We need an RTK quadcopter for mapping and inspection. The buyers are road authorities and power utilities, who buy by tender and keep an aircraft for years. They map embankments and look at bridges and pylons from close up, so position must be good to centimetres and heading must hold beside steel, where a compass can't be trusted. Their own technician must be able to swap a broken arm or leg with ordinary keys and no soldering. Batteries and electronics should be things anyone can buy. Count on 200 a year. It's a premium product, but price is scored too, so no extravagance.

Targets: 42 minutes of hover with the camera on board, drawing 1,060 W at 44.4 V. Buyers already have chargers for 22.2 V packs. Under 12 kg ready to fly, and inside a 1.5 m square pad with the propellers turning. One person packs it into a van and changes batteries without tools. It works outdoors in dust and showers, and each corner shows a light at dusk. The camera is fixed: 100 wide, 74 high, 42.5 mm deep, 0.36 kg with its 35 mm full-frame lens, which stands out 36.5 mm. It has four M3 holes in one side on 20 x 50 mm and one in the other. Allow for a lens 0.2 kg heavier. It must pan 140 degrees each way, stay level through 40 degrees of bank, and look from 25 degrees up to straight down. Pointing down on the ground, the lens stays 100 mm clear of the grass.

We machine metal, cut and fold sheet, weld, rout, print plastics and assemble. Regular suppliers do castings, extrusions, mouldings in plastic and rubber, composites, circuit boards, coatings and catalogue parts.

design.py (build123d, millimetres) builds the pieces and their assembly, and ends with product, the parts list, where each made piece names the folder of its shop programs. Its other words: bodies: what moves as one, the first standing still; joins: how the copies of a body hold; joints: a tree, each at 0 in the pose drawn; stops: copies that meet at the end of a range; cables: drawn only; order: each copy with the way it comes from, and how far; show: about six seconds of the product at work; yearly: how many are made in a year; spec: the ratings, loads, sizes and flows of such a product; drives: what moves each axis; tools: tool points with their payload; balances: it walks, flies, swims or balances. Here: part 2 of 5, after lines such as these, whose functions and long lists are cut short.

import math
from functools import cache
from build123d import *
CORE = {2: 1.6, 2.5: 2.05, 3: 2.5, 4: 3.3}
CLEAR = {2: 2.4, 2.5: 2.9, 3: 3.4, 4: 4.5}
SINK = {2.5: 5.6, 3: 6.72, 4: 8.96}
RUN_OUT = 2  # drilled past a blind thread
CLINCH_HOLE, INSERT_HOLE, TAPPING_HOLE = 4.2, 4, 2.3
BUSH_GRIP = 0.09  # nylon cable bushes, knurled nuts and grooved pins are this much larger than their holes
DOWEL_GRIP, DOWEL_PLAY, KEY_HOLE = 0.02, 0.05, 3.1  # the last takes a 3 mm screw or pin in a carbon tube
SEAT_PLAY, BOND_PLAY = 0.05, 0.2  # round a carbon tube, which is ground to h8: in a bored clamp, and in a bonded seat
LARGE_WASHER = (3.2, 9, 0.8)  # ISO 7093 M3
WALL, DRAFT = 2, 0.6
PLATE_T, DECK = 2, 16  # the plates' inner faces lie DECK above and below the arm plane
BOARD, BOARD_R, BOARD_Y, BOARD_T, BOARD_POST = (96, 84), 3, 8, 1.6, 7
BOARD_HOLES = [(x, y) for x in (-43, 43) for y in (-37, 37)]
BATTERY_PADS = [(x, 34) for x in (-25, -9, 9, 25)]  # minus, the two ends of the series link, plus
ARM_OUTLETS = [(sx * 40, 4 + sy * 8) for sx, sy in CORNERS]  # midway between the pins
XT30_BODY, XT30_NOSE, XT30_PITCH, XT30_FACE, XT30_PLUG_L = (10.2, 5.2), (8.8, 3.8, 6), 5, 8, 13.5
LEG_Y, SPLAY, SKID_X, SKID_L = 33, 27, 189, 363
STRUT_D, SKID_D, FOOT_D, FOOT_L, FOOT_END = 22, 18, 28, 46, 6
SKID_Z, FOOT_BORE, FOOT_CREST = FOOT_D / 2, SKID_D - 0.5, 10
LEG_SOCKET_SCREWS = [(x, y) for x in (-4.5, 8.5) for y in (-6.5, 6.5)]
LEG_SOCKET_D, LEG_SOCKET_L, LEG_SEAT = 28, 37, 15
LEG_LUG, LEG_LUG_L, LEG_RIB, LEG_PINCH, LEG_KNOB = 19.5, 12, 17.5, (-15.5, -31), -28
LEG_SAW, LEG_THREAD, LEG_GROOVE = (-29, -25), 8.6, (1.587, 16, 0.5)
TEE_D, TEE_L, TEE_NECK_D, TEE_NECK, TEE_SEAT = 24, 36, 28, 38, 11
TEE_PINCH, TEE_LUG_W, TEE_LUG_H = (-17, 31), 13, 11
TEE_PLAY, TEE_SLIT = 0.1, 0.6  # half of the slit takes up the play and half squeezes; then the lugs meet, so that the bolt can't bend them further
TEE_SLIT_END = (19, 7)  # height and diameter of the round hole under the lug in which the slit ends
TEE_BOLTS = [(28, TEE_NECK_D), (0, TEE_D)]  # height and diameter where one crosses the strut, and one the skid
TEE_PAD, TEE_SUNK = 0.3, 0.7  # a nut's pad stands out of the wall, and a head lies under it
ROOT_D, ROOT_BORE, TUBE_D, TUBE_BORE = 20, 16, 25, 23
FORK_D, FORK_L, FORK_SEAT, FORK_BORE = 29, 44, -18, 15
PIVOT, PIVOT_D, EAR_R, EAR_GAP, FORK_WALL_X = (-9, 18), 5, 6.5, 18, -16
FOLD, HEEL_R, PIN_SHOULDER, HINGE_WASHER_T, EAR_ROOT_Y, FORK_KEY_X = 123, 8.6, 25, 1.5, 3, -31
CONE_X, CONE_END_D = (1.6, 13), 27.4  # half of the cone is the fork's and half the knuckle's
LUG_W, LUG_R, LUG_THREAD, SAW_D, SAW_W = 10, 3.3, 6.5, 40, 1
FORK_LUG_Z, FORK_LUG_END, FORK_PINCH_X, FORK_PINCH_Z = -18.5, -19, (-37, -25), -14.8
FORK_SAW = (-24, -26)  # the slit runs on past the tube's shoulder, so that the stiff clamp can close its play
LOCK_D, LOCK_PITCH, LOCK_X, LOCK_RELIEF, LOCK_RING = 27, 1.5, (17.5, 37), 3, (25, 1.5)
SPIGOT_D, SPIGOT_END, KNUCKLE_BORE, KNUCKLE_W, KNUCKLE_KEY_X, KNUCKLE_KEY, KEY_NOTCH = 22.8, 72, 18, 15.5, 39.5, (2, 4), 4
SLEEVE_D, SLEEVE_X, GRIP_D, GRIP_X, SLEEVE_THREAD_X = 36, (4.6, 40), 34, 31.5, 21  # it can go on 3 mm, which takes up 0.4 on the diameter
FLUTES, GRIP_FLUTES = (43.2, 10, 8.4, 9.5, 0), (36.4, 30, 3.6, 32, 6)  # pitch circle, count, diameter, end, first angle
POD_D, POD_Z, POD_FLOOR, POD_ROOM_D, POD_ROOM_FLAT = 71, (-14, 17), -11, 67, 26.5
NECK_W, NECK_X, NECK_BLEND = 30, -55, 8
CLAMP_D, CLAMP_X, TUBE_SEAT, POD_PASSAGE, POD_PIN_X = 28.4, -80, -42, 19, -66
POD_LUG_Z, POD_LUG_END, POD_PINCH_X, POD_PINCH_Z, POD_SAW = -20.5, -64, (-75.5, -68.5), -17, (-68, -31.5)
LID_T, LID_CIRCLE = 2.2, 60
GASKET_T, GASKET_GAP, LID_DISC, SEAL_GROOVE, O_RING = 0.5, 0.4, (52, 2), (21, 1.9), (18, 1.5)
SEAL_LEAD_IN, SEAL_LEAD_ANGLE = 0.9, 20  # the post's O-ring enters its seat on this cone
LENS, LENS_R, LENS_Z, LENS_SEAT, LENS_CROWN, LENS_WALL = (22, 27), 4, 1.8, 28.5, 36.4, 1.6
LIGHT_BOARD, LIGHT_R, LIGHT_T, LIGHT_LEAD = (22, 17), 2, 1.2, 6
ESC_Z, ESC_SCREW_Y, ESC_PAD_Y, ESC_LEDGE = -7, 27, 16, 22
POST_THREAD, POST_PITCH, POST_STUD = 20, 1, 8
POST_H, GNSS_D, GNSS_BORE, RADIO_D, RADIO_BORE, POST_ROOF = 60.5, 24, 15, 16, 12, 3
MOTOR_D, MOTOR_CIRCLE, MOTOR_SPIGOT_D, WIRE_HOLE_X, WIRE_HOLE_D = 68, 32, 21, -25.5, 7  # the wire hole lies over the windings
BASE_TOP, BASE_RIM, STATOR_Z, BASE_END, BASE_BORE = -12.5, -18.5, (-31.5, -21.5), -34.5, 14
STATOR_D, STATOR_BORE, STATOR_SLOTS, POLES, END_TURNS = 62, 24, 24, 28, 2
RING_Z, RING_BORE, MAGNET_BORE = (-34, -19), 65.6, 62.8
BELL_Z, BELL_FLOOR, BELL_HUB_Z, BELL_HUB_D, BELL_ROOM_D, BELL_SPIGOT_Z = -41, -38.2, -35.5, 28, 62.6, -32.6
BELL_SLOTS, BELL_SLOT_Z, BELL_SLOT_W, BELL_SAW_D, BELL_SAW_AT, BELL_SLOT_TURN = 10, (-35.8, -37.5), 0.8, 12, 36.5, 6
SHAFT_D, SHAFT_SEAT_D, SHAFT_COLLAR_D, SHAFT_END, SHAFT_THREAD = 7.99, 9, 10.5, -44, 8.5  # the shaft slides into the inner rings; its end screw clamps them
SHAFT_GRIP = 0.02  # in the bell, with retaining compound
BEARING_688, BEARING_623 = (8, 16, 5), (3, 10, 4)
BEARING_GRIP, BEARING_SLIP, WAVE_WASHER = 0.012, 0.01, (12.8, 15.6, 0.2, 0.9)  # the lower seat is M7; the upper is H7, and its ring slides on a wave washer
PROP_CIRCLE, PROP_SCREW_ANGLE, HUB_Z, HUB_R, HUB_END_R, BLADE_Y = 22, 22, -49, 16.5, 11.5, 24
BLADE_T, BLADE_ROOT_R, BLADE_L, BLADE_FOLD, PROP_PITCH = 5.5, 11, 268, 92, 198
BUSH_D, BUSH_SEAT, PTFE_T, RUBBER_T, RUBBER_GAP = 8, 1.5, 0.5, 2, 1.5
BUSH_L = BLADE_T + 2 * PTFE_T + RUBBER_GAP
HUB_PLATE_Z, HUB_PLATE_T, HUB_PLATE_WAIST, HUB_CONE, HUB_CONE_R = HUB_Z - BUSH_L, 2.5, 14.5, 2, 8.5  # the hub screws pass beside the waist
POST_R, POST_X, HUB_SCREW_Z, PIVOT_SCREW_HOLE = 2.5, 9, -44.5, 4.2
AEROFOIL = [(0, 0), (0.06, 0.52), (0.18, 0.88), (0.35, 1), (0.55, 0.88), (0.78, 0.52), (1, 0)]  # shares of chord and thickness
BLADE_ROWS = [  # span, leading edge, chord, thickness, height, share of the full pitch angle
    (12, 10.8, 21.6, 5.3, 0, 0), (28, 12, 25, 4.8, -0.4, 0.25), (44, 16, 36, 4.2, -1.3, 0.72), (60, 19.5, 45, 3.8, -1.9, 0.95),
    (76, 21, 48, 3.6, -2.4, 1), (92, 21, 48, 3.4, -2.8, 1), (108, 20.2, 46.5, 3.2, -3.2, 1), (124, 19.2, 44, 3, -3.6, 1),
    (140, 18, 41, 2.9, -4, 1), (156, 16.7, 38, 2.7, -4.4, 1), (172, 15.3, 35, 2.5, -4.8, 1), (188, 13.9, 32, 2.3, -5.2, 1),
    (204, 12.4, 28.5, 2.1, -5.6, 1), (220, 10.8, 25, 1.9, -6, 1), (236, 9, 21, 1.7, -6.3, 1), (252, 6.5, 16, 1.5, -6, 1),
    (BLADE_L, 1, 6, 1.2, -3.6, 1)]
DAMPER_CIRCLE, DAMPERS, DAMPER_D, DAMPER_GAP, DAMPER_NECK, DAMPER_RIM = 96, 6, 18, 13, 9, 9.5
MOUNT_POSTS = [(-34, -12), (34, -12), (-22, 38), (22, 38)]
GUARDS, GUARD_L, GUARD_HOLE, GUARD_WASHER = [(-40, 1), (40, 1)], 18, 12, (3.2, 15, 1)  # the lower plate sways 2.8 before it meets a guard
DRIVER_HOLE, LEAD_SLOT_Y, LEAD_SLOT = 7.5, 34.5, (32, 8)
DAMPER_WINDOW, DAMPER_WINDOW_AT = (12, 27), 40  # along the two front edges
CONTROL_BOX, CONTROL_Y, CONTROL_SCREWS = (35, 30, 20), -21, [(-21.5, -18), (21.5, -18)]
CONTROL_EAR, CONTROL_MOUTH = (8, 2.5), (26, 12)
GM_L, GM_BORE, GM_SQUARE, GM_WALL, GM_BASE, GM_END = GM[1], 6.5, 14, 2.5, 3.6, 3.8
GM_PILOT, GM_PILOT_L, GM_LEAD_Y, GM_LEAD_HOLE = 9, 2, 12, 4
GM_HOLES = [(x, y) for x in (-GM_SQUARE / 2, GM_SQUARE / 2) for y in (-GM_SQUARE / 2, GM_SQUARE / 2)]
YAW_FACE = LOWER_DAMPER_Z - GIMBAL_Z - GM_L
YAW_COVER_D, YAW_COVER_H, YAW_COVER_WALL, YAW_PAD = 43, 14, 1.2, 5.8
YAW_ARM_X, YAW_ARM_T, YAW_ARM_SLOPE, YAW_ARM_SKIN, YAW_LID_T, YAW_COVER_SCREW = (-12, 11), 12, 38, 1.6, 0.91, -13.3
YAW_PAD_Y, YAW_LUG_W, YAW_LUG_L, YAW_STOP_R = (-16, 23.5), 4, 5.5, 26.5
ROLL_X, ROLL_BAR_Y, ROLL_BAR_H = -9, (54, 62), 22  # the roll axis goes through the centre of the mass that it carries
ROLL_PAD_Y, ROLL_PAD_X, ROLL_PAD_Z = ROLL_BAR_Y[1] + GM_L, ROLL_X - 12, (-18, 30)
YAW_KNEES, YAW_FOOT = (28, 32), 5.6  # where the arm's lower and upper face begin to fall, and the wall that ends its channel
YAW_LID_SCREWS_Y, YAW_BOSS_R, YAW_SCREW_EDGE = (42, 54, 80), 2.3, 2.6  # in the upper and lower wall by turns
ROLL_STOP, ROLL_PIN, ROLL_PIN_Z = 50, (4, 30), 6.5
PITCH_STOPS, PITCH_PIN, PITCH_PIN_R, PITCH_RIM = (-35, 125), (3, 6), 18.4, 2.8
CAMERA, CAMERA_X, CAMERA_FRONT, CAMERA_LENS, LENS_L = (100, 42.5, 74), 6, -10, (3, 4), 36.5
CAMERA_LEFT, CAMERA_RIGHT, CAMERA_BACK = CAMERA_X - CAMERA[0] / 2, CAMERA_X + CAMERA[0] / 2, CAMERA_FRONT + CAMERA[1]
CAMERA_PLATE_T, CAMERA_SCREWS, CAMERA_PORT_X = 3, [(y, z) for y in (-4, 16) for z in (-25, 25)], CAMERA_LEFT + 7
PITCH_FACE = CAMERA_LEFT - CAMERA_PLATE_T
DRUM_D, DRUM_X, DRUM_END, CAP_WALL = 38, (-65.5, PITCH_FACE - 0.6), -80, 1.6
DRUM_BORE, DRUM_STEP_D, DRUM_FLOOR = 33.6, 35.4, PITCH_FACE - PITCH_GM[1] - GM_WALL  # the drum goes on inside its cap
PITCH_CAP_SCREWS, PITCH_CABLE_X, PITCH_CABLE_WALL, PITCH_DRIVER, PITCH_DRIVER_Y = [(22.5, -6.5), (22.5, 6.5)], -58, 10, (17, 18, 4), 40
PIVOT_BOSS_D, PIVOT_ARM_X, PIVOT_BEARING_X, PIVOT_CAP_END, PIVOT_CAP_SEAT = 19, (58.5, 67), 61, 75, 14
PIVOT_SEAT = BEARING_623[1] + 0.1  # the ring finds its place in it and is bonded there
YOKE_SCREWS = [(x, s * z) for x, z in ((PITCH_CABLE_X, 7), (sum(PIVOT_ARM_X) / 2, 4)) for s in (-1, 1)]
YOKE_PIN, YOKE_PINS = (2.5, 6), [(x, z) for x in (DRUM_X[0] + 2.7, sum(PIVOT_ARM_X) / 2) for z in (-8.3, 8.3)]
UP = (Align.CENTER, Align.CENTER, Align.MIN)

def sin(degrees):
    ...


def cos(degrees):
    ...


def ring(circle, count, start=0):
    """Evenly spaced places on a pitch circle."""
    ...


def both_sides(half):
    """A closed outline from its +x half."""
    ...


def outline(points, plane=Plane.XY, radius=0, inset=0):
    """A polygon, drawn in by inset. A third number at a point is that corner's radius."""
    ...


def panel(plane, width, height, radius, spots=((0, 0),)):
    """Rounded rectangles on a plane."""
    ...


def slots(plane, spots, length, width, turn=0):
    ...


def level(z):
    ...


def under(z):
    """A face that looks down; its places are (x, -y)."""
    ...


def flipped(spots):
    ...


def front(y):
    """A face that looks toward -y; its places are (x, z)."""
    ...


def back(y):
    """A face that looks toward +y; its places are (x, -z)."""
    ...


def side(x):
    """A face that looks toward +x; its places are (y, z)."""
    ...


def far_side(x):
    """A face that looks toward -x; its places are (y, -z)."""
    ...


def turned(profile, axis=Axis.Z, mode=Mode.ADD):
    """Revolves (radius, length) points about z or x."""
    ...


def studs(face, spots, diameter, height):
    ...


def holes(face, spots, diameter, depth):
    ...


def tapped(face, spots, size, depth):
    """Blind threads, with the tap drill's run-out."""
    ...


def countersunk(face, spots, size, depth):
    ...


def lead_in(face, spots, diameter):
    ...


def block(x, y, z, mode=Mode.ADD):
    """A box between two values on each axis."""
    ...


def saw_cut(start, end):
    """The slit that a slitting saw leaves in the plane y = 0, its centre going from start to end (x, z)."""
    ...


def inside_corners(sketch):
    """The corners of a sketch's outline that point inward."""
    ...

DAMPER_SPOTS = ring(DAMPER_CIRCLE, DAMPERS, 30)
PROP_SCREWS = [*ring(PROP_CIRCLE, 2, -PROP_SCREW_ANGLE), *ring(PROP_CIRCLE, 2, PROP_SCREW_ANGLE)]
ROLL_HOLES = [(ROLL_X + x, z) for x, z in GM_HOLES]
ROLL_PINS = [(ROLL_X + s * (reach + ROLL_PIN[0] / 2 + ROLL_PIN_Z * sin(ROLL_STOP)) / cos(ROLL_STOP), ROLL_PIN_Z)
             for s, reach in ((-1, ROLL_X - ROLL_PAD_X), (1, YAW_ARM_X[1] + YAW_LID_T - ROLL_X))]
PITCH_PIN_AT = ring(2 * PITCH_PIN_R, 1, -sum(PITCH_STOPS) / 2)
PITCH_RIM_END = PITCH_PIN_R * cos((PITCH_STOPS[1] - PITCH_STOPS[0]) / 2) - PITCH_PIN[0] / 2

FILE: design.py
def make_leg_socket():
    """Along the strut, z = 0 in the middle of its slanted top."""
    top = Plane(Rot(Y=SPLAY))
    with BuildPart() as socket:
        with BuildSketch(level(-LEG_SOCKET_L)):
            Circle(LEG_SOCKET_D / 2)
            for reach, turn in ((LEG_RIB, 0), (LEG_LUG, 180)):  # a rib outside and the pinch lug inside, both tangent to the sleeve
                touch = math.degrees(math.atan2(4, reach) + math.acos(LEG_SOCKET_D / 2 / math.hypot(4, reach)))
                x, y = LEG_SOCKET_D / 2 * cos(touch), LEG_SOCKET_D / 2 * sin(touch)
                Polygon((x, -y), (reach, -4), (reach, 4), (x, y), rotation=turn, align=None)
        extrude(amount=LEG_SOCKET_L + 15)
        split(bisect_by=top, keep=Keep.BOTTOM)
        step = [(-LEG_SOCKET_D / 2 - 0.5, 20), (-LEG_SOCKET_D / 2 - 0.5, LEG_LUG_L - LEG_SOCKET_L, 3.048), (-30, LEG_LUG_L - LEG_SOCKET_L), (-30, 20)]
        extrude(outline(step, Plane.XZ), LEG_SOCKET_D, both=True, mode=Mode.SUBTRACT)
        holes(under(-LEG_SOCKET_L), [(0, 0)], STRUT_D + SEAT_PLAY, LEG_SOCKET_L - LEG_SEAT)
        lead_in(under(-LEG_SOCKET_L), [(0, 0)], STRUT_D + SEAT_PLAY)
        extrude(slots(front(-LEG_SOCKET_D / 2), [(0, -LEG_SOCKET_L)], 2 * LEG_GROOVE[1], LEG_GROOVE[0], 90), -LEG_GROOVE[2], mode=Mode.SUBTRACT)
        tapped(top, LEG_SOCKET_SCREWS, 4, 7.1)
        extrude(saw_cut((LEG_SAW[0], -LEG_SOCKET_L - 10), LEG_SAW), SAW_W / 2, both=True, mode=Mode.SUBTRACT)
        pinch_holes([LEG_PINCH], LEG_THREAD)
        holes(side(LEG_RIB), [(0, LEG_KNOB)], 4, LEG_RIB)
    return socket.part


def pinch_holes(spots, thread=LUG_THREAD):
    """M3 across a slit lug: spot face and clearance on the -y side, thread on the other."""
    holes(front(-LUG_W / 2 - 10), spots, 6, 10)
    holes(front(-LUG_W / 2), spots, CLEAR[3], LUG_W / 2)
    tapped(front(0), spots, 3, thread)
    with Locations(back(thread + RUN_OUT)), Locations(*flipped(spots)):
        Cone(CORE[3] / 2, 0, 0.3 * CORE[3], align=UP, mode=Mode.SUBTRACT)


def skid_tee(inward):
    """z along the strut, y along the skid; the pinch lug looks forward, and the cross bolts' nuts inward. All three bolts go right through."""
    lug, (pinch_y, pinch_z), (slit_z, slit_d), seat = TEE_LUG_W / 2, TEE_PINCH, TEE_SLIT_END, LARGE_WASHER[1] + 0.6
    with BuildPart() as tee:
        studs(front(TEE_L / 2), [(0, 0)], TEE_D, TEE_L)
        turned([(0, 0), (TEE_D / 2 - 0.5, 0), (TEE_NECK_D / 2 - 0.5, TEE_SEAT + 1), (TEE_NECK_D / 2, TEE_NECK, 1), (0, TEE_NECK)])
        extrude(panel(Plane.YZ, 2 * TEE_LUG_H, TEE_LUG_H, 4, [(pinch_y + TEE_LUG_H / 2, pinch_z)]), lug, both=True)
        for z, across in TEE_BOLTS:
            middle = Plane((0, 0, z), z_dir=(-inward, 0, 0))
            studs(middle.offset(-across / 2 - TEE_PAD), [(0, 0)], seat, across / 2)
            countersunk(middle.offset(across / 2 - TEE_SUNK), [(0, 0)], 3, across)
            holes(middle.offset(across), [(0, 0)], SINK[3], across / 2 + TEE_SUNK)
        holes(front(-TEE_L / 2), [(0, 0)], SKID_D + BOND_PLAY, TEE_L)
        holes(level(TEE_NECK), [(0, 0)], STRUT_D + TEE_PLAY, TEE_NECK - TEE_SEAT)
        block((-TEE_SLIT / 2, TEE_SLIT / 2), (-TEE_NECK_D, 0), (slit_z, TEE_NECK), Mode.SUBTRACT)
        holes(front(-TEE_NECK_D), [(0, slit_z)], slit_d, TEE_NECK_D)
        for face, spots in ((side(lug + 5), [TEE_PINCH]), (far_side(-lug - 5), flipped([TEE_PINCH]))):
            holes(face, spots, seat, 5)
        holes(side(lug), [TEE_PINCH], CLEAR[3], TEE_LUG_W)
    return tee.part


def make_left_tee():
    return skid_tee(-1)


def make_right_tee():
    return skid_tee(1)


def make_foot():
    r, bore = FOOT_D / 2, FOOT_BORE / 2
    with BuildPart() as foot:
        turned([(0, 0), (r - 0.6, 0, 1.5), (r, FOOT_CREST, 30), (r - 0.8, 20, 1), (r - 2.2, 22), (r - 2.6, 34), (bore + 1.4, FOOT_L), (bore, FOOT_L), (bore, FOOT_END), (0, FOOT_END)])
    return foot.part


# ---------------------------------------------------------------- arm hinge


def lugged(diameter, bottom, square=False):
    """A clamp's section, with its pinch lug underneath; square fills out the +y half."""
    with BuildSketch() as section:
        Circle(diameter / 2)
        if square:
            Rectangle(diameter, diameter, align=(Align.MIN, Align.CENTER))
        with Locations((0, bottom / 2)):
            RectangleRounded(LUG_W, -bottom, 0.6)
        fillet(inside_corners(section.sketch_local), LUG_R)
    return section.sketch


def make_left_fork():
    r, (px, py), wall = FORK_D / 2, PIVOT, FORK_WALL_X - 2.5
    with BuildPart() as fork:
        extrude(side(-FORK_L) * lugged(FORK_D, FORK_LUG_Z, True), FORK_L + FORK_LUG_END)
        studs(side(FORK_LUG_END), [(0, 0)], FORK_D, CONE_X[0] - FORK_LUG_END)
        block((FORK_LUG_END, 0), (0, FORK_D), (-r, r))
        turned([(0, CONE_X[0]), (r, CONE_X[0]), (CONE_END_D / 2, CONE_X[1]), (0, CONE_X[1])], Axis.X)
        block((0, CONE_X[1]), (0, FORK_D), (-r, r), Mode.SUBTRACT)
        beyond = [(-FORK_L, r - 1), (wall, py + EAR_R), (px + EAR_R, py + EAR_R, EAR_R), (px + EAR_R, r - 1, 5), (0, r - 3.5), (1, r - 3.5), (1, 40), (-FORK_L, 40)]
        extrude(outline(beyond), FORK_D, both=True, mode=Mode.SUBTRACT)
        extrude(panel(side(FORK_WALL_X), 40, EAR_GAP, 3.3, [(EAR_ROOT_Y + 20, 0)]), -FORK_WALL_X, mode=Mode.SUBTRACT)
        extrude(panel(back(r - 2), 22, 10.5, 2.5, [(wall - 11, s * 6.5) for s in (-1, 1)]), 15, mode=Mode.SUBTRACT)  # pockets between three ribs
        holes(far_side(-FORK_L), [(0, 0)], ROOT_D + SEAT_PLAY, FORK_L + FORK_SEAT)
        lead_in(far_side(-FORK_L), [(0, 0)], ROOT_D + SEAT_PLAY)
        holes(side(CONE_X[1]), [(0, 0)], FORK_BORE, FORK_L)
        holes(under(-r), flipped([PIVOT]), PIVOT_D, PIN_SHOULDER)
        holes(level(r), [PIVOT], 4, r)
        holes(level(r), [(FORK_KEY_X, 0)], 3, r)  # its set screw enters the root tube
        extrude(saw_cut((-FORK_L - 10, FORK_SAW[1]), FORK_SAW), SAW_W / 2, both=True, mode=Mode.SUBTRACT)
        pinch_holes([(x, FORK_PINCH_Z) for x in FORK_PINCH_X])
    return fork.part


def make_right_fork():
    left = make_left_fork()
    with BuildPart() as fork:
        add(mirror(left, Plane.XZ, mode=Mode.PRIVATE))
    return fork.part


LOCK_GROOVE = (LOCK_X[0] - LOCK_RELIEF, LOCK_X[0])  # the thread's relief holds the O-ring
KNUCKLE_SECTION = [(FORK_D / 2, 0.1), (FORK_D / 2, CONE_X[0]), (CONE_END_D / 2, CONE_X[1]), (LOCK_D / 2, LOCK_GROOVE[0]),
                   (LOCK_RING[0] / 2, LOCK_GROOVE[0]), (LOCK_RING[0] / 2, LOCK_GROOVE[1]), (LOCK_D / 2, LOCK_X[0]),
                   (LOCK_D / 2, LOCK_X[1] - 1), (LOCK_D / 2 - 1, LOCK_X[1]), (SPIGOT_D / 2, LOCK_X[1]), (SPIGOT_D / 2, SPIGOT_END - 0.8), (SPIGOT_D / 2 - 0.8, SPIGOT_END)]


def make_knuckle():
    px, py = PIVOT
    heel = math.degrees(math.acos((FORK_WALL_X - px) / HEEL_R)) - FOLD  # it meets the fork's wall at the end of the fold
    tip, neck = (px + HEEL_R * cos(heel), py + HEEL_R * sin(heel)), KNUCKLE_BORE / 2 + 0.3
    with BuildPart() as knuckle:
        turned([(KNUCKLE_BORE / 2, 0.1), *KNUCKLE_SECTION, (KNUCKLE_BORE / 2, SPIGOT_END)], Axis.X)
        with BuildSketch(side(0.1)) as web:
            Circle(FORK_D / 2)
            Rectangle(tip[1] - 3, KNUCKLE_W, align=(Align.MIN, Align.CENTER))
            fillet(inside_corners(web.sketch_local), 6.6)
            Circle(KNUCKLE_BORE / 2, mode=Mode.SUBTRACT)
        extrude(amount=CONE_X[0] - 0.1)
        block((0, CONE_X[1] + 0.3), (-FORK_D, 0), (-FORK_D, FORK_D), Mode.SUBTRACT)
        with BuildSketch():
            with Locations(PIVOT):
                Circle(EAR_R)
            Polygon((px + EAR_R * cos(250), py + EAR_R * sin(250)), (-5, neck), (CONE_X[0], neck), (CONE_X[0], tip[1] - 3), tip,
                    (px + EAR_R * cos(heel + 41), py + EAR_R * sin(heel + 41)), align=None)
        extrude(amount=KNUCKLE_W / 2, both=True)
        holes(level(KNUCKLE_W / 2), [PIVOT], PIVOT_D, KNUCKLE_W)
        holes(back(SPIGOT_D / 2), [(KNUCKLE_KEY_X, 0)], KNUCKLE_KEY[0] + DOWEL_PLAY, SPIGOT_D / 2)
    return knuckle.part


SLEEVE_OUTSIDE = [(SLEEVE_D / 2 - 2, SLEEVE_X[0]), (SLEEVE_D / 2, SLEEVE_X[0] + 2), (SLEEVE_D / 2, GRIP_X - 1), (GRIP_D / 2, GRIP_X), (GRIP_D / 2, SLEEVE_X[1] - 1), (GRIP_D / 2 - 1, SLEEVE_X[1])]
SLEEVE_MOUTH_D = FORK_D - (FORK_D - CONE_END_D) * (SLEEVE_X[0] - CONE_X[0]) / (CONE_X[1] - CONE_X[0])
SLEEVE_INSIDE = [(SLEEVE_MOUTH_D / 2, SLEEVE_X[0]), (CONE_END_D / 2, CONE_X[1]), (CONE_END_D / 2, SLEEVE_THREAD_X), (LOCK_D / 2, SLEEVE_THREAD_X), (LOCK_D / 2, SLEEVE_X[1])]


def make_lock_sleeve():
    with BuildPart() as sleeve:
        turned(SLEEVE_OUTSIDE + SLEEVE_INSIDE[::-1], Axis.X)
        for circle, count, diameter, end, first in (FLUTES, GRIP_FLUTES):
            holes(side(SLEEVE_X[1]), ring(circle, count, first), diameter, SLEEVE_X[1] - end)
    return sleeve.part


# ---------------------------------------------------------------- pod


def pod_room():
    """The room for the speed controller, between four screw bosses and behind the light."""
    with BuildSketch() as room:
        Circle(POD_ROOM_D / 2)
        with Locations(*ring(LID_CIRCLE + 3, 4, 45)):
            Circle(5, mode=Mode.SUBTRACT)
        with Locations((POD_ROOM_FLAT + 10, 0)):
            Rectangle(20, POD_D, mode=Mode.SUBTRACT)
        offset(amount=-4.2)
        offset(amount=4.2)
    return room.sketch


def make_pod():
    low, high = POD_Z
    with BuildPart() as pod:
        with BuildSketch(level(low)) as plan:
            Circle(POD_D / 2)
            with Locations((NECK_X / 2, 0)):
                Rectangle(-NECK_X, NECK_W)
            fillet(inside_corners(plan.sketch_local), NECK_BLEND)
        extrude(amount=high - low)
        extrude(side(CLAMP_X) * lugged(CLAMP_D, POD_LUG_Z), NECK_X - CLAMP_X)
        block((POD_LUG_END, 0), (-NECK_W, NECK_W), (low - 10, low), Mode.SUBTRACT)
        extrude(level(ESC_Z) * pod_room(), high - ESC_Z, mode=Mode.SUBTRACT)
        extrude(outline(both_sides([(16, -ESC_LEDGE), (25, -10), (25, 10), (16, ESC_LEDGE)]), level(POD_FLOOR), 4.2), ESC_Z - POD_FLOOR, mode=Mode.SUBTRACT)
        extrude(slots(level(POD_FLOOR), [(WIRE_HOLE_X + 2, 0)], 14, 10), ESC_Z - POD_FLOOR, mode=Mode.SUBTRACT)  # for the motor's leads
        holes(level(CLAMP_D / 2), [(POD_PIN_X, 0)], 3, CLAMP_D / 2)
        holes(far_side(CLAMP_X), [(0, 0)], TUBE_D + SEAT_PLAY, TUBE_SEAT - CLAMP_X)
        lead_in(far_side(CLAMP_X), [(0, 0)], TUBE_D + SEAT_PLAY)
        holes(far_side(TUBE_SEAT), [(0, 0)], POD_PASSAGE, -TUBE_SEAT - 22)
        floor = level(POD_FLOOR)
        holes(floor, [(0, 0)], MOTOR_SPIGOT_D, POD_FLOOR - low)
        holes(floor, ring(MOTOR_CIRCLE, 4, 45), CLEAR[4], POD_FLOOR - low)
        holes(floor, [(WIRE_HOLE_X, 0)], WIRE_HOLE_D + 0.4, POD_FLOOR - low)
        holes(level(ESC_Z), [(0, -ESC_SCREW_Y), (0, ESC_SCREW_Y)], 2.5, ESC_Z - low)
        tapped(level(high), ring(LID_CIRCLE, 4, 45), 2.5, 6.5)
        extrude(panel(side(LENS_SEAT), LENS[0] + 0.3, LENS[1] + 0.8, LENS_R + 0.15, [(0, LENS_Z)]), 10, mode=Mode.SUBTRACT)
        holes(side(LENS_SEAT), [(0, LENS_Z + LIGHT_LEAD)], 5, LENS_SEAT - POD_ROOM_FLAT)
        extrude(saw_cut((CLAMP_X - 10, POD_SAW[1]), POD_SAW), SAW_W / 2, both=True, mode=Mode.SUBTRACT)
        pinch_holes([(x, POD_PINCH_Z) for x in POD_PINCH_X])
    return pod.part


def make_pod_gasket():
    with BuildPart() as gasket:
        Cylinder(POD_D / 2 - 0.2, GASKET_T, align=UP)
        holes(level(GASKET_T), [(0, 0)], LID_CIRCLE - 7, GASKET_T)
        holes(level(GASKET_T), ring(LID_CIRCLE, 4, 45), CLEAR[2.5], GASKET_T)
    return gasket.part


LID_OUTSIDE = [(POD_D / 2 - 0.8, LID_T), (POD_D / 2, LID_T - 0.8), (POD_D / 2, 0), (LID_DISC[0] / 2, 0), (LID_DISC[0] / 2, -LID_DISC[1]), (13, -LID_DISC[1]),
               (13, LID_T - POST_STUD + 0.5), (12.5, LID_T - POST_STUD)]
LID_SEAT = [(SEAL_GROOVE[0] / 2 + SEAL_LEAD_IN * math.tan(math.radians(SEAL_LEAD_ANGLE)), LID_T), (SEAL_GROOVE[0] / 2, LID_T - SEAL_LEAD_IN), (SEAL_GROOVE[0] / 2, LID_T - SEAL_GROOVE[1])]


def make_pod_lid():
    with BuildPart() as lid:
        turned([(POST_THREAD / 2, LID_T), *LID_OUTSIDE, (POST_THREAD / 2, LID_T - POST_STUD)])
        turned([(0, LID_T), *LID_SEAT, (0, LID_T - SEAL_GROOVE[1])], mode=Mode.SUBTRACT)
        countersunk(level(LID_T), ring(LID_CIRCLE, 4, 45), 2.5, LID_T)
    return lid.part


POST_THREAD_END = [(POST_THREAD / 2 - 0.7, -POST_STUD), (POST_THREAD / 2, 0.7 - POST_STUD), (POST_THREAD / 2, -2), (POST_THREAD / 2 - 0.75, -2), (POST_THREAD / 2 - 0.75, 0)]
GNSS_OUTSIDE = [(GNSS_D / 2 + 1.2, 0), (GNSS_D / 2 + 1.2, 3), (GNSS_D / 2 + 0.3, 16), (GNSS_D / 2, 16.3), (GNSS_D / 2, POST_H, 2)]
RADIO_OUTSIDE = [(GNSS_D / 2, 0), (GNSS_D / 2, 2), (RADIO_D / 2, 7, 6), (RADIO_D / 2, POST_H, 2)]


def antenna_post(outside, bore):
    with BuildPart() as post:
        turned([(bore / 2, -POST_STUD), *POST_THREAD_END, *outside, (0, POST_H), (0, POST_H - POST_ROOF), (bore / 2, POST_H - POST_ROOF)])
    return post.part


def make_gnss_post():
    return antenna_post(GNSS_OUTSIDE, GNSS_BORE)


def make_radio_post():
    return antenna_post(RADIO_OUTSIDE, RADIO_BORE)


def lens_body(inset):
    """z outward from the rim, x up the pod; its crown follows the pod's wall."""
    with BuildPart() as body:
        extrude(panel(Plane.XY, LENS[1] - 2 * inset, LENS[0] - 2 * inset, LENS_R - inset), 12, taper=1)
        with Locations((0, 0, -LENS_SEAT)):
            Cylinder(LENS_CROWN - inset, 2 * LENS[1], rotation=(0, 90, 0), mode=Mode.INTERSECT)
    return body.part


def make_light_lens():
    with BuildPart() as lens:
        add(lens_body(0))
        add(lens_body(LENS_WALL), mode=Mode.SUBTRACT)
    return lens.part


def make_light_board():
    with BuildPart() as board:
        extrude(panel(Plane.XY, *LIGHT_BOARD, LIGHT_R), LIGHT_T)
    return board.part


def make_power_board():
    with BuildPart() as board:
        extrude(panel(Plane.XY, *BOARD, BOARD_R), BOARD_T)
        holes(level(BOARD_T), BOARD_HOLES, 3.2, BOARD_T)
        holes(level(BOARD_T), BATTERY_PADS, 4.4, BOARD_T)
        holes(level(BOARD_T), [(x, y + s * XT30_PITCH / 2) for x, y in ARM_OUTLETS for s in (-1, 1)], 1.9, BOARD_T)
    return board.part


# ---------------------------------------------------------------- motor and propeller

BASE_OUTSIDE = [(MOTOR_SPIGOT_D / 2 - 0.42, BASE_TOP), (MOTOR_SPIGOT_D / 2 - 0.02, BASE_TOP - 0.4), (MOTOR_SPIGOT_D / 2 - 0.02, POD_Z[0]), (MOTOR_D / 2 - 1.5, POD_Z[0]),
                (MOTOR_D / 2, POD_Z[0] - 1.5), (MOTOR_D / 2, BASE_RIM), (21.5, BASE_RIM), (21.5, STATOR_Z[1]), (STATOR_BORE / 2 - 0.02, STATOR_Z[1]),
                (STATOR_BORE / 2 - 0.02, BASE_END + 0.5), (STATOR_BORE / 2 - 0.52, BASE_END)]
BEARING_Z = (BASE_TOP - BEARING_688[2], BASE_END)
UPPER_SEAT, LOWER_SEAT = (BEARING_688[1] + BEARING_SLIP, BEARING_688[2] + WAVE_WASHER[3]), (BEARING_688[1] - BEARING_GRIP, BEARING_688[2])


def make_motor_base():
    with BuildPart() as base:
        turned([(BASE_BORE / 2, BASE_TOP), *BASE_OUTSIDE, (BASE_BORE / 2, BASE_END)])
        for face, (seat, depth) in ((level(BASE_TOP), UPPER_SEAT), (under(BASE_END), LOWER_SEAT)):
            holes(face, [(0, 0)], seat, depth)
            lead_in(face, [(0, 0)], seat)
        holes(level(POD_Z[0]), ring(MOTOR_CIRCLE, 4, 45), 4, POD_Z[0] - STATOR_Z[1])
        holes(level(POD_Z[0]), [(WIRE_HOLE_X, 0)], WIRE_HOLE_D, POD_Z[0] - BASE_RIM)
    return base.part


BELL_OUTSIDE = [(19.5, BELL_Z), (20, BELL_Z + 0.5), (25.5, BELL_Z + 0.5), (26, BELL_Z + 1), (MOTOR_D / 2 - 1.2, BELL_Z + 1), (MOTOR_D / 2, BELL_Z + 2.2), (MOTOR_D / 2, RING_Z[0]),
                (RING_BORE / 2 - 0.03, RING_Z[0]), (RING_BORE / 2 - 0.03, BELL_SPIGOT_Z - 0.3), (RING_BORE / 2 - 0.33, BELL_SPIGOT_Z)]


def make_motor_bell():
    with BuildPart() as bell:
        turned([(SHAFT_SEAT_D / 2, BELL_Z), *BELL_OUTSIDE, (BELL_ROOM_D / 2, BELL_SPIGOT_Z), (BELL_ROOM_D / 2, BELL_FLOOR), (BELL_HUB_D / 2, BELL_FLOOR),
                (BELL_HUB_D / 2, BELL_HUB_Z), (SHAFT_SEAT_D / 2, BELL_HUB_Z)])
        holes(level(BELL_HUB_Z), PROP_SCREWS, 3, BELL_HUB_Z - BELL_Z)
        with BuildSketch(*[level(z) for z in BELL_SLOT_Z]):
            with BuildLine(mode=Mode.PRIVATE) as path:
                CenterArc((0, 0), BELL_SAW_AT, -BELL_SLOT_TURN / 2, BELL_SLOT_TURN)
            with PolarLocations(0, BELL_SLOTS):
                SlotArc(path.edge(), BELL_SAW_D)
        extrude(amount=BELL_SLOT_W, mode=Mode.SUBTRACT)
    return bell.part


SHAFT_TOP = BASE_TOP - 0.5
SHAFT_OUTSIDE = [(SHAFT_D / 2 - 0.3, SHAFT_TOP), (SHAFT_D / 2, SHAFT_TOP - 0.3), (SHAFT_D / 2, BASE_END), (SHAFT_COLLAR_D / 2, BASE_END), (SHAFT_COLLAR_D / 2, BELL_HUB_Z),
                 ((SHAFT_SEAT_D + SHAFT_GRIP) / 2, BELL_HUB_Z), ((SHAFT_SEAT_D + SHAFT_GRIP) / 2, BELL_Z + 0.2), (SHAFT_SEAT_D / 2 - 0.02, BELL_Z), (SHAFT_SEAT_D / 2 - 0.02, SHAFT_END + 0.4), (SHAFT_SEAT_D / 2 - 0.42, SHAFT_END)]


def make_motor_shaft():
    with BuildPart() as shaft:
        turned([(0, SHAFT_TOP), *SHAFT_OUTSIDE, (0, SHAFT_END)])
        tapped(level(SHAFT_TOP), [(0, 0)], 4, SHAFT_THREAD)
    return shaft.part


def dog_bone(waist, bulge=0):
    """The plan of hub and hub plate: a round end at each blade."""
    with BuildSketch() as plan:
        Rectangle(waist, 2 * BLADE_Y)
        with Locations((0, -BLADE_Y), (0, BLADE_Y)):
            Circle(HUB_END_R)
        if bulge:
            Circle(bulge)
        fillet(inside_corners(plan.sketch_local), 6)
    return plan.sketch


def make_hub():
    lean = BLADE_FOLD - 90
    post_y = BLADE_Y - (BLADE_ROOT_R + POST_R + POST_X * sin(lean)) / cos(lean)  # a folded blade lies against the post
    with BuildPart() as hub:
        extrude(level(HUB_Z) * dog_bone(10, HUB_R), BELL_Z - HUB_Z)
        studs(under(HUB_Z), [(x, y) for x in (-POST_X, POST_X) for y in (-post_y, post_y)], 2 * POST_R, BUSH_L)
        holes(level(BELL_Z), [(0, 0)], SHAFT_SEAT_D, BELL_Z - HUB_Z)
        lead_in(level(BELL_Z), [(0, 0)], SHAFT_SEAT_D)
        holes(level(BELL_Z), [(0, -BLADE_Y), (0, BLADE_Y)], 4, BELL_Z - HUB_Z)
        holes(under(HUB_Z), [(0, -BLADE_Y), (0, BLADE_Y)], BUSH_D, BUSH_SEAT)
        holes(level(BELL_Z), PROP_SCREWS, CLEAR[3], BELL_Z - HUB_Z)
        holes(level(HUB_SCREW_Z), PROP_SCREWS, 6, HUB_SCREW_Z - HUB_Z)
    return hub.part


def make_hub_plate():
    ends, face = [(0, -BLADE_Y), (0, BLADE_Y)], HUB_PLATE_Z - HUB_PLATE_T
    with BuildPart() as plate:
        extrude(level(face) * dog_bone(HUB_PLATE_WAIST), HUB_PLATE_T)
        with Locations(under(face)), Locations(*ends):
            Cone(HUB_CONE_R, HUB_CONE_R - HUB_CONE, HUB_CONE, align=UP)
        holes(level(HUB_PLATE_Z), ends, PIVOT_SCREW_HOLE, HUB_PLATE_T)
        holes(level(face), ends, 8, HUB_CONE)
    return plate.part


def blade_line(row, y):
    """The height of the blade's chord line at y."""
    span, _, _, _, height, share = row
    return height + y * math.tan(share * math.atan(PROP_PITCH / (2 * math.pi * (span + BLADE_Y))))


def camber_line(row, share):
    """y and z of the mean line, at a share of the chord behind the leading edge."""
    _, lead, chord, _, _, pitch = row
    y = lead - share * chord
    return y, blade_line(row, y) + 0.035 * chord * pitch * 4 * share * (1 - share)


def blade_section(row):
    """A cambered section with a small upright land at each edge."""
    span, thick = row[0], row[3]
    land = max(0.8, 2.6 - (span - BLADE_ROWS[0][0]) / 20)
    with BuildLine() as section:
        skins = [[Vector(span, *camber_line(row, share)) + (0, 0, s * (land + (thick - land) * full) / 2) for share, full in AEROFOIL] for s in (1, -1)]
        Spline(*skins[0])
        Line(skins[0][-1], skins[1][-1])
        Spline(*skins[1][::-1])
        Line(skins[1][0], skins[0][0])
    return Face(section.wire())


def make_anticlockwise_blade():
    with BuildPart() as blade:
        with BuildSketch():
            Circle(BLADE_ROOT_R)
            Rectangle(BLADE_ROOT_R + 3, 2 * BLADE_ROOT_R, align=(Align.MIN, Align.CENTER))
        extrude(amount=BLADE_T / 2, both=True)
        chamfer(blade.faces().filter_by(Axis.Z).edges(), 0.8)
        loft([blade_section(row) for row in BLADE_ROWS])
        holes(level(BLADE_T / 2), [(0, 0)], BUSH_D + 0.2, BLADE_T)
    return blade.part


def make_clockwise_blade():
    other = make_anticlockwise_blade()
    with BuildPart() as blade:
        add(mirror(other, Plane.XZ, mode=Mode.PRIVATE))
    return blade.part


# ---------------------------------------------------------------- gimbal


def damper_plate():
    """Six corners, each with the hole for a ball."""
    with BuildPart() as plate:
        extrude(outline(ring(DAMPER_CIRCLE + 2 * DAMPER_RIM / cos(30), DAMPERS, 30), Plane.XY, DAMPER_RIM), PLATE_T)
        holes(level(PLATE_T), DAMPER_SPOTS, DAMPER_NECK, PLATE_T)
        for turn in (-60, -120):
            extrude(panel(Plane(Rot(Z=turn)), *DAMPER_WINDOW, 4, [(DAMPER_WINDOW_AT, 0)]), PLATE_T, mode=Mode.SUBTRACT)
    return plate.part


def make_upper_damper_plate():
    with BuildPart() as plate:
        add(damper_plate())
        holes(level(PLATE_T), [*MOUNT_POSTS, *GUARDS], CLEAR[3], PLATE_T)
        holes(level(PLATE_T), CONTROL_SCREWS, CLINCH_HOLE, PLATE_T)
        extrude(outline(both_sides([(28, -4), (28, 20), (8, 34)]), Plane.XY, 5), PLATE_T, mode=Mode.SUBTRACT)
    return plate.part

def stator_holes(face, outlet, depth):
    """Screws, pilot and lead outlet of a gimbal motor, about the face's origin."""
    holes(face, GM_HOLES, CLEAR[2.5], depth)
    holes(face, [(0, 0)], GM_PILOT, depth)
    holes(face, [outlet], GM_LEAD_HOLE, depth)


def make_lower_damper_plate():
    top = level(PLATE_T)
    with BuildPart() as plate:
        add(damper_plate())
        stator_holes(top, (0, GM_LEAD_Y), PLATE_T)
        holes(top, GUARDS, GUARD_HOLE, PLATE_T)
        holes(top, MOUNT_POSTS, DRIVER_HOLE, PLATE_T)
        holes(top, [(0, -YAW_STOP_R)], CLINCH_HOLE, PLATE_T)
        extrude(slots(Plane.XY, [(0, LEAD_SLOT_Y)], *LEAD_SLOT), PLATE_T, mode=Mode.SUBTRACT)
    return plate.part


def make_control_box():
    """A hood that drops over the controller once its leads are in, and is screwed down from above."""
    width, depth, height = CONTROL_BOX
    face = CONTROL_Y - depth / 2
    with BuildPart() as box:
        section = both_sides([(width / 2, 0), (width / 2, height - 4), (width / 2 - 4, height)])
        extrude(outline(section, front(face)), -depth)
        chamfer(box.faces().sort_by(Axis.Y)[0].edges().sort_by(Axis.Z)[1:], 1.2)
        block((-0.6, 0.6), (face - 0.8, face + 1), (0, height - 2))
        x, y = CONTROL_SCREWS[1]
        extrude(slots(Plane.XY, [(0, y)], 2 * x + CONTROL_EAR[0], CONTROL_EAR[0]), CONTROL_EAR[1])
        holes(level(CONTROL_EAR[1]), CONTROL_SCREWS, CLEAR[3], CONTROL_EAR[1])
        extrude(outline(both_sides([(width / 2 - WALL, 0), (width / 2 - WALL, height - 5), (width / 2 - 5, height - WALL)]), front(face + WALL)), 2 * WALL - depth, mode=Mode.SUBTRACT)
        extrude(panel(back(face + depth), CONTROL_MOUTH[0], 2 * CONTROL_MOUTH[1], 3), -WALL, mode=Mode.SUBTRACT)  # cable mouth
    return box.part


COVER_OUTSIDE = [(YAW_COVER_D / 2 - 0.6, 0), (YAW_COVER_D / 2, 0.6), (YAW_COVER_D / 2, YAW_COVER_H - 0.3), (YAW_COVER_D / 2 - 0.3, YAW_COVER_H)]
COVER_FLOOR = 1.8


def make_yaw_cover():
    with BuildPart() as cover:
        turned([(0, 0), *COVER_OUTSIDE, (0, YAW_COVER_H)])
        holes(level(YAW_COVER_H), [(0, 0)], YAW_COVER_D - 2 * YAW_COVER_WALL, YAW_COVER_H - COVER_FLOOR)
        block((YAW_ARM_X[0] - 0.2, -YAW_ARM_X[0] + 0.2), (0, YAW_COVER_D), (COVER_FLOOR, YAW_COVER_H), Mode.SUBTRACT)  # the arm leaves here
        countersunk(under(0), [(0, -YAW_COVER_SCREW)], 2.5, COVER_FLOOR)
    return cover.part


def yaw_arm_side(start, inset=0):
    """The arm from the yaw motor back and down to the roll motor: (y, z) from start on, drawn in by inset."""
    low, rear, slope = YAW_FACE - YAW_PAD, ROLL_PAD_Y + YAW_ARM_T, math.tan(math.radians(YAW_ARM_SLOPE))
    high, mitre, pad = low + YAW_ARM_T, inset * math.tan(math.radians(YAW_ARM_SLOPE / 2)), ROLL_PAD_Y + (GM_WALL if inset else 0)
    fall = lambda y, knee, z: z - (y - knee) * slope
    lower, upper, foot = YAW_KNEES[0] + mitre, YAW_KNEES[1] - mitre, ROLL_PAD_Z[0] + (YAW_FOOT if inset else 0)
    return [(start, low + inset), (lower, low + inset, 6), (pad, fall(pad, lower, low + inset), 8 + inset), (pad, foot, 3.3), (rear - inset, foot, 3.3),
            (rear - inset, fall(rear - inset, upper, high - inset), 18 - inset), (upper, high - inset, 6), (start, high - inset)]


def lid_screw(y, upper):
    """Its place (y, z) in the upper or lower wall of the yaw arm's slope."""
    edge = YAW_SCREW_EDGE / cos(YAW_ARM_SLOPE)
    return y, YAW_FACE - YAW_PAD + (YAW_ARM_T - edge if upper else edge) - (y - YAW_KNEES[upper]) * math.tan(math.radians(YAW_ARM_SLOPE))


YAW_LID_SCREWS = [*[lid_screw(y, k % 2 == 0) for k, y in enumerate(YAW_LID_SCREWS_Y)], (ROLL_PAD_Y + YAW_ARM_T / 2, ROLL_PAD_Z[0] + YAW_FOOT / 2)]


def yaw_arm_channel():
    """The cable way, which winds between the bosses of the lid's screws."""
    first, knee, *corners, shoulder, last = yaw_arm_side(YAW_PAD_Y[1] + YAW_ARM_SKIN, YAW_ARM_SKIN)
    with BuildSketch() as channel:
        add(outline([(*first, 3.3), knee[:2], *corners, shoulder[:2], (*last, 3.3)]))
        with Locations(*YAW_LID_SCREWS[:-1]):
            Circle(YAW_BOSS_R, mode=Mode.SUBTRACT)
        fillet([v for v in channel.vertices() if min(math.dist((v.X, v.Y), spot) for spot in YAW_LID_SCREWS[:-1]) < YAW_BOSS_R + 0.01], 2.6)
    return channel.sketch


def make_yaw_arm():
    (left, right), (nose, riser), (foot, top) = YAW_ARM_X, YAW_PAD_Y, ROLL_PAD_Z
    low, rear, skin = YAW_FACE - YAW_PAD, ROLL_PAD_Y + YAW_ARM_T, YAW_ARM_SKIN
    high, lug_top = low + YAW_ARM_T, YAW_FACE + GM_L - 0.8
    with BuildPart() as arm:
        profile = yaw_arm_side(riser)
        extrude(outline([(nose, low), *profile[1:], (riser, YAW_FACE, 3.3), (nose, YAW_FACE)], side(left)), right - left)
        lug = [(riser, high - 3), (riser + YAW_LUG_L + 5.5, high - 3), (riser + YAW_LUG_L, lug_top), (riser, lug_top)]
        extrude(outline(lug, side(0)), YAW_LUG_W / 2, both=True)  # yaw stop
        extrude(outline([(ROLL_PAD_Y, foot, 3.3), (rear, foot, 3.3), (rear, top), (ROLL_PAD_Y, top)], side(left)), ROLL_PAD_X - left)  # roll motor's pad
        extrude(side(right) * yaw_arm_channel(), left - right + skin, mode=Mode.SUBTRACT)
        tapped(side(right), YAW_LID_SCREWS, 2.5, 6)
        room = [(ROLL_PAD_Y + GM_WALL, foot + YAW_FOOT), (rear - skin, foot + YAW_FOOT), (rear - skin, top - skin), (ROLL_PAD_Y + GM_WALL, top - skin)]
        extrude(outline(room, side(left + skin), 3.3), ROLL_PAD_X - left, mode=Mode.SUBTRACT)
        extrude(panel(level(low), 20.4, 22, 2.5, [(0, 0.8)]), YAW_PAD - GM_WALL, mode=Mode.SUBTRACT)
        extrude(slots(level(low - 1), [(0, 17.5)], 22, 5.4, 90), YAW_PAD + 2, mode=Mode.SUBTRACT)
        holes(level(YAW_FACE), GM_HOLES, CLEAR[2.5], GM_WALL)
        holes(level(YAW_FACE), [(0, 0)], GM_PILOT, GM_WALL)
        holes(level(YAW_FACE), [(0, YAW_COVER_SCREW)], 2.5, YAW_PAD)
        stator_holes(front(ROLL_PAD_Y).shift_origin((ROLL_X, ROLL_PAD_Y, 0)), (0, GM_LEAD_Y), GM_WALL)
        holes(back(rear), ROLL_HOLES, 5.2, YAW_ARM_T - GM_WALL)
    return arm.part


def make_yaw_arm_lid():
    """It closes the arm into a box: structural epoxy all along its edge takes the shear, and four screws clamp it and keep it from peeling."""
    with BuildPart() as lid:
        extrude(outline(yaw_arm_side(YAW_PAD_Y[1])), YAW_LID_T)
        holes(level(YAW_LID_T), YAW_LID_SCREWS, CLEAR[2.5], YAW_LID_T)
    return lid.part


def make_roll_bar():
    near, far = ROLL_BAR_Y
    left, right, trough = DRUM_X[0], PIVOT_ARM_X[1], near - far + GM_WALL
    with BuildPart() as bar:
        extrude(panel(front(far), right - left, ROLL_BAR_H, 1, [((left + right) / 2, 0)]), far - near)
        extrude(panel(front(near), 24, ROLL_BAR_H - 2.6, 2.5, [(ROLL_X, 0)]), trough, mode=Mode.SUBTRACT)
        extrude(panel(front(near), 100, 12.4, 2.5, [(3, -3.5)]), trough, mode=Mode.SUBTRACT)
        extrude(slots(front(near), [(PITCH_CABLE_X + 7, 0)], 20, 5.4), trough, mode=Mode.SUBTRACT)
        holes(back(far), ROLL_HOLES, CLEAR[2.5], GM_WALL)
        holes(back(far), [(ROLL_X, 0)], GM_PILOT, GM_WALL)
        holes(back(far), YOKE_SCREWS, CLEAR[2.5], far - near)
        holes(front(near), YOKE_PINS, YOKE_PIN[0] - DOWEL_GRIP, far - near)
        holes(front(near), ROLL_PINS, ROLL_PIN[0] - DOWEL_GRIP, far - near)
    return bar.part


def paddle(diameter, inset=0):
    """An arm of the yoke from the side: a boss on the pitch axis and a bar back to the roll bar."""
    with BuildSketch() as sketch:
        Circle(diameter / 2 - inset)
        if diameter > ROLL_BAR_H:
            Rectangle(ROLL_BAR_Y[0] - inset, ROLL_BAR_H - 2 * inset, align=(Align.MIN, Align.CENTER))
        else:
            Polygon((0, -6), (ROLL_BAR_Y[0], -ROLL_BAR_H / 2), (ROLL_BAR_Y[0], ROLL_BAR_H / 2), (0, 6), align=None)
        fillet(inside_corners(sketch.sketch_local), 8 + inset)
    return sketch.sketch


def make_pitch_arm():
    (outer, inner), end = DRUM_X, back(ROLL_BAR_Y[0])
    with BuildPart() as arm:
        extrude(side(outer) * paddle(DRUM_D), inner - outer)
        studs(side(DRUM_FLOOR), [(0, 0)], DRUM_STEP_D, outer - DRUM_FLOOR)
        block((inner - PITCH_RIM, inner), (PITCH_RIM_END, ROLL_BAR_Y[0]), (-DRUM_D, DRUM_D), Mode.SUBTRACT)  # the stop pin's way
        holes(side(inner), [(0, 0)], DRUM_BORE, inner - DRUM_FLOOR - GM_WALL)
        stator_holes(far_side(DRUM_FLOOR), (GM_LEAD_Y, 0), GM_WALL)
        extrude(panel(side(outer), 18, ROLL_BAR_H - 4, 3.3, [(35, 0)]), inner - PITCH_RIM - outer - 1.6, mode=Mode.SUBTRACT)
        tapped(far_side(outer), PITCH_CAP_SCREWS, 2.5, 6)
        tapped(end, YOKE_SCREWS[:2], 2.5, 5.5)
        holes(end, YOKE_PINS[:2], YOKE_PIN[0] + DOWEL_PLAY, 4)
        holes(end, [(PITCH_CABLE_X, 0)], GM_BORE, PITCH_CABLE_WALL)
    return arm.part


def make_pitch_cap():
    face, room = DRUM_X[0], DRUM_X[0] - DRUM_END - CAP_WALL
    with BuildPart() as cap:
        extrude(side(face) * paddle(DRUM_D), DRUM_END - face)
        fillet(cap.faces().sort_by(Axis.X)[0].edges().sort_by(Axis.Y)[:-1], 1.2)
        holes(side(face), [(0, 0)], DRUM_STEP_D + 0.3, room)
        extrude(panel(side(face), 24, 5.6, 2.5, [(22, 0)]), -room, mode=Mode.SUBTRACT)  # cable duct
        extrude(panel(side(face), 25, ROLL_BAR_H - 2 * CAP_WALL, 2, [(PITCH_DRIVER_Y, 0)]), -room, mode=Mode.SUBTRACT)  # the driver's room
        holes(side(face), PITCH_CAP_SCREWS, CLEAR[2.5], face - DRUM_END)
        holes(side(face - 3), PITCH_CAP_SCREWS, 5.2, face - DRUM_END)
    return cap.part


def make_pivot_arm():
    inner, outer = PIVOT_ARM_X
    with BuildPart() as arm:
        extrude(side(inner) * paddle(PIVOT_BOSS_D), outer - inner)
        holes(side(outer), [(0, 0)], BEARING_623[1] - 1.5, outer - inner)
        holes(side(outer), [(0, 0)], PIVOT_SEAT, outer - PIVOT_BEARING_X + 0.5)
        holes(side(outer), [(0, 0)], PIVOT_CAP_SEAT, 2)
        lead_in(side(outer), [(0, 0)], PIVOT_CAP_SEAT)
        lead_in(side(outer - 2), [(0, 0)], PIVOT_SEAT)
        extrude(slots(side(inner), [(30, 0)], 28, 9), outer - inner - 2, mode=Mode.SUBTRACT)
        tapped(back(ROLL_BAR_Y[0]), YOKE_SCREWS[2:], 2.5, 5.5)
        holes(back(ROLL_BAR_Y[0]), YOKE_PINS[2:], YOKE_PIN[0] + DOWEL_PLAY, 4)
    return arm.part


CAP_L, CAP_ROOM, CAP_KEY_HOLE = PIVOT_CAP_END - PIVOT_ARM_X[1], 6.8, 3.2
CAP_OUTSIDE = [(PIVOT_CAP_SEAT / 2 - 0.34, -1.9), (PIVOT_CAP_SEAT / 2 - 0.04, -1.6), (PIVOT_CAP_SEAT / 2 - 0.04, 0), (PIVOT_BOSS_D / 2 - 0.4, 0), (PIVOT_BOSS_D / 2, 0.4), (PIVOT_BOSS_D / 2, CAP_L, 1.5)]


def make_pivot_cap():
    with BuildPart() as cap:
        turned([(0, -1.9), *CAP_OUTSIDE, (0, CAP_L)])
        holes(under(-1.9), [(0, 0)], 8, CAP_ROOM + 1.9)
        holes(level(CAP_L), [(0, 0)], CAP_KEY_HOLE, CAP_L)  # for the axle screw's key
    return cap.part


def make_camera_plate():
    with BuildPart() as plate:
        extrude(panel(side(PITCH_FACE), 34, 62, 4, [(CAMERA_FRONT + 16, 0)]), CAMERA_PLATE_T)
        countersunk(side(CAMERA_LEFT), GM_HOLES, 2.5, CAMERA_PLATE_T)
        countersunk(far_side(PITCH_FACE), CAMERA_SCREWS, 3, CAMERA_PLATE_T)
        holes(side(CAMERA_LEFT), PITCH_PIN_AT, PITCH_PIN[0] - DOWEL_GRIP, CAMERA_PLATE_T)
        extrude(slots(side(PITCH_FACE), [(15, 0)], 35, 5), CAMERA_PLATE_T, mode=Mode.SUBTRACT)
    return plate.part


# ---------------------------------------------------------------- standard parts


def hexagon(z, across):
    with BuildSketch(level(z)) as sketch:
        RegularPolygon(across / 2, 6, major_radius=False)
    return sketch.sketch


def shank(size, length):
    return [(0, -length), (0.38 * size, -length), (size / 2, 0.12 * size - length)]


def make_cap_screw(size, length):  # ISO 4762
    r = {2: 3.8, 3: 5.5}[size] / 2
    with BuildPart() as screw:
        turned([*shank(size, length), (size / 2, 0), (r, 0), (r, 0.9 * size), (r - 0.1 * size, size), (0, size)])
        extrude(hexagon(size, size - 0.5), -0.55 * size, mode=Mode.SUBTRACT)
    return screw.part


def make_button_screw(size, length):  # ISO 7380
    r, high, key = {2.5: (2.35, 1.4, 1.5), 3: (2.85, 1.65, 2), 4: (3.8, 2.2, 2.5)}[size]
    with BuildPart() as screw:
        turned([*shank(size, length), (size / 2, 0), (r, 0), (r, 0.15 * high), (0.8 * r, 0.65 * high, size / 2), (0.45 * r, high), (0, high)])
        extrude(hexagon(high, key), -0.7 * high, mode=Mode.SUBTRACT)
    return screw.part


def make_countersunk_screw(size, length):  # ISO 10642
    with BuildPart() as screw:
        turned([*shank(size, length), (size / 2, (size - SINK[size]) / 2), (SINK[size] / 2, 0), (0, 0)])
        extrude(hexagon(0, {2.5: 1.5, 3: 2, 4: 2.5}[size]), -0.44 * size, mode=Mode.SUBTRACT)
    return screw.part


def make_set_screw(length):  # ISO 4026 M3
    with BuildPart() as screw:
        turned([*shank(3, length), (1.5, 0), (0, 0)])
        extrude(hexagon(0, 1.5), -2.3, mode=Mode.SUBTRACT)
    return screw.part


def make_dowel(size, length):  # ISO 2338
    r, lead = size / 2, size / 10
    with BuildPart() as pin:
        turned([(0, 0), (r - lead, 0), (r, lead), (r, length - lead), (r - lead, length), (0, length)])
    return pin.part


def make_grooved_pin():  # ISO 8746, 3 x 5
    r = (3 + BUSH_GRIP) / 2
    with BuildPart() as pin:
        turned([(0, -5), (1.1, -5), (r, -4.1), (r, 0), (2.6, 0), (1.8, 1.8, 2), (0, 1.8)])
    return pin.part


def make_tapping_screw():  # 2.9 x 9.5
    with BuildPart() as screw:
        turned([(0, -9.5), (0.3, -9.5), (1.45, -7.2), (1.45, 0), (2.75, 0), (2.75, 1.4), (1.8, 2.4), (0, 2.4)])
        for x, y in ((1.4, 0.35), (0.35, 1.4)):
            block((-x, x), (-y, y), (1.1, 2.4), Mode.SUBTRACT)
    return screw.part


def make_lock_nut():  # ISO 10511 M3
    with BuildPart() as nut:
        extrude(hexagon(0, 5.5), 2.4)
        turned([(0, 2.4), (2.6, 2.4), (2.6, 3.6), (2.2, 4), (0, 4)])
        holes(level(4), [(0, 0)], 3, 4)
    return nut.part


def make_hinge_pin():
    """A low-head shoulder screw."""
    with BuildPart() as pin:
        turned([*shank(4, FORK_D), (2, -PIN_SHOULDER), (PIVOT_D / 2 - 0.02, -PIN_SHOULDER), (PIVOT_D / 2 - 0.02, 0), (5, 0), (5, 1.8), (4.2, 2.6), (0, 2.6)])
        extrude(hexagon(2.6, 3), -2, mode=Mode.SUBTRACT)
    return pin.part
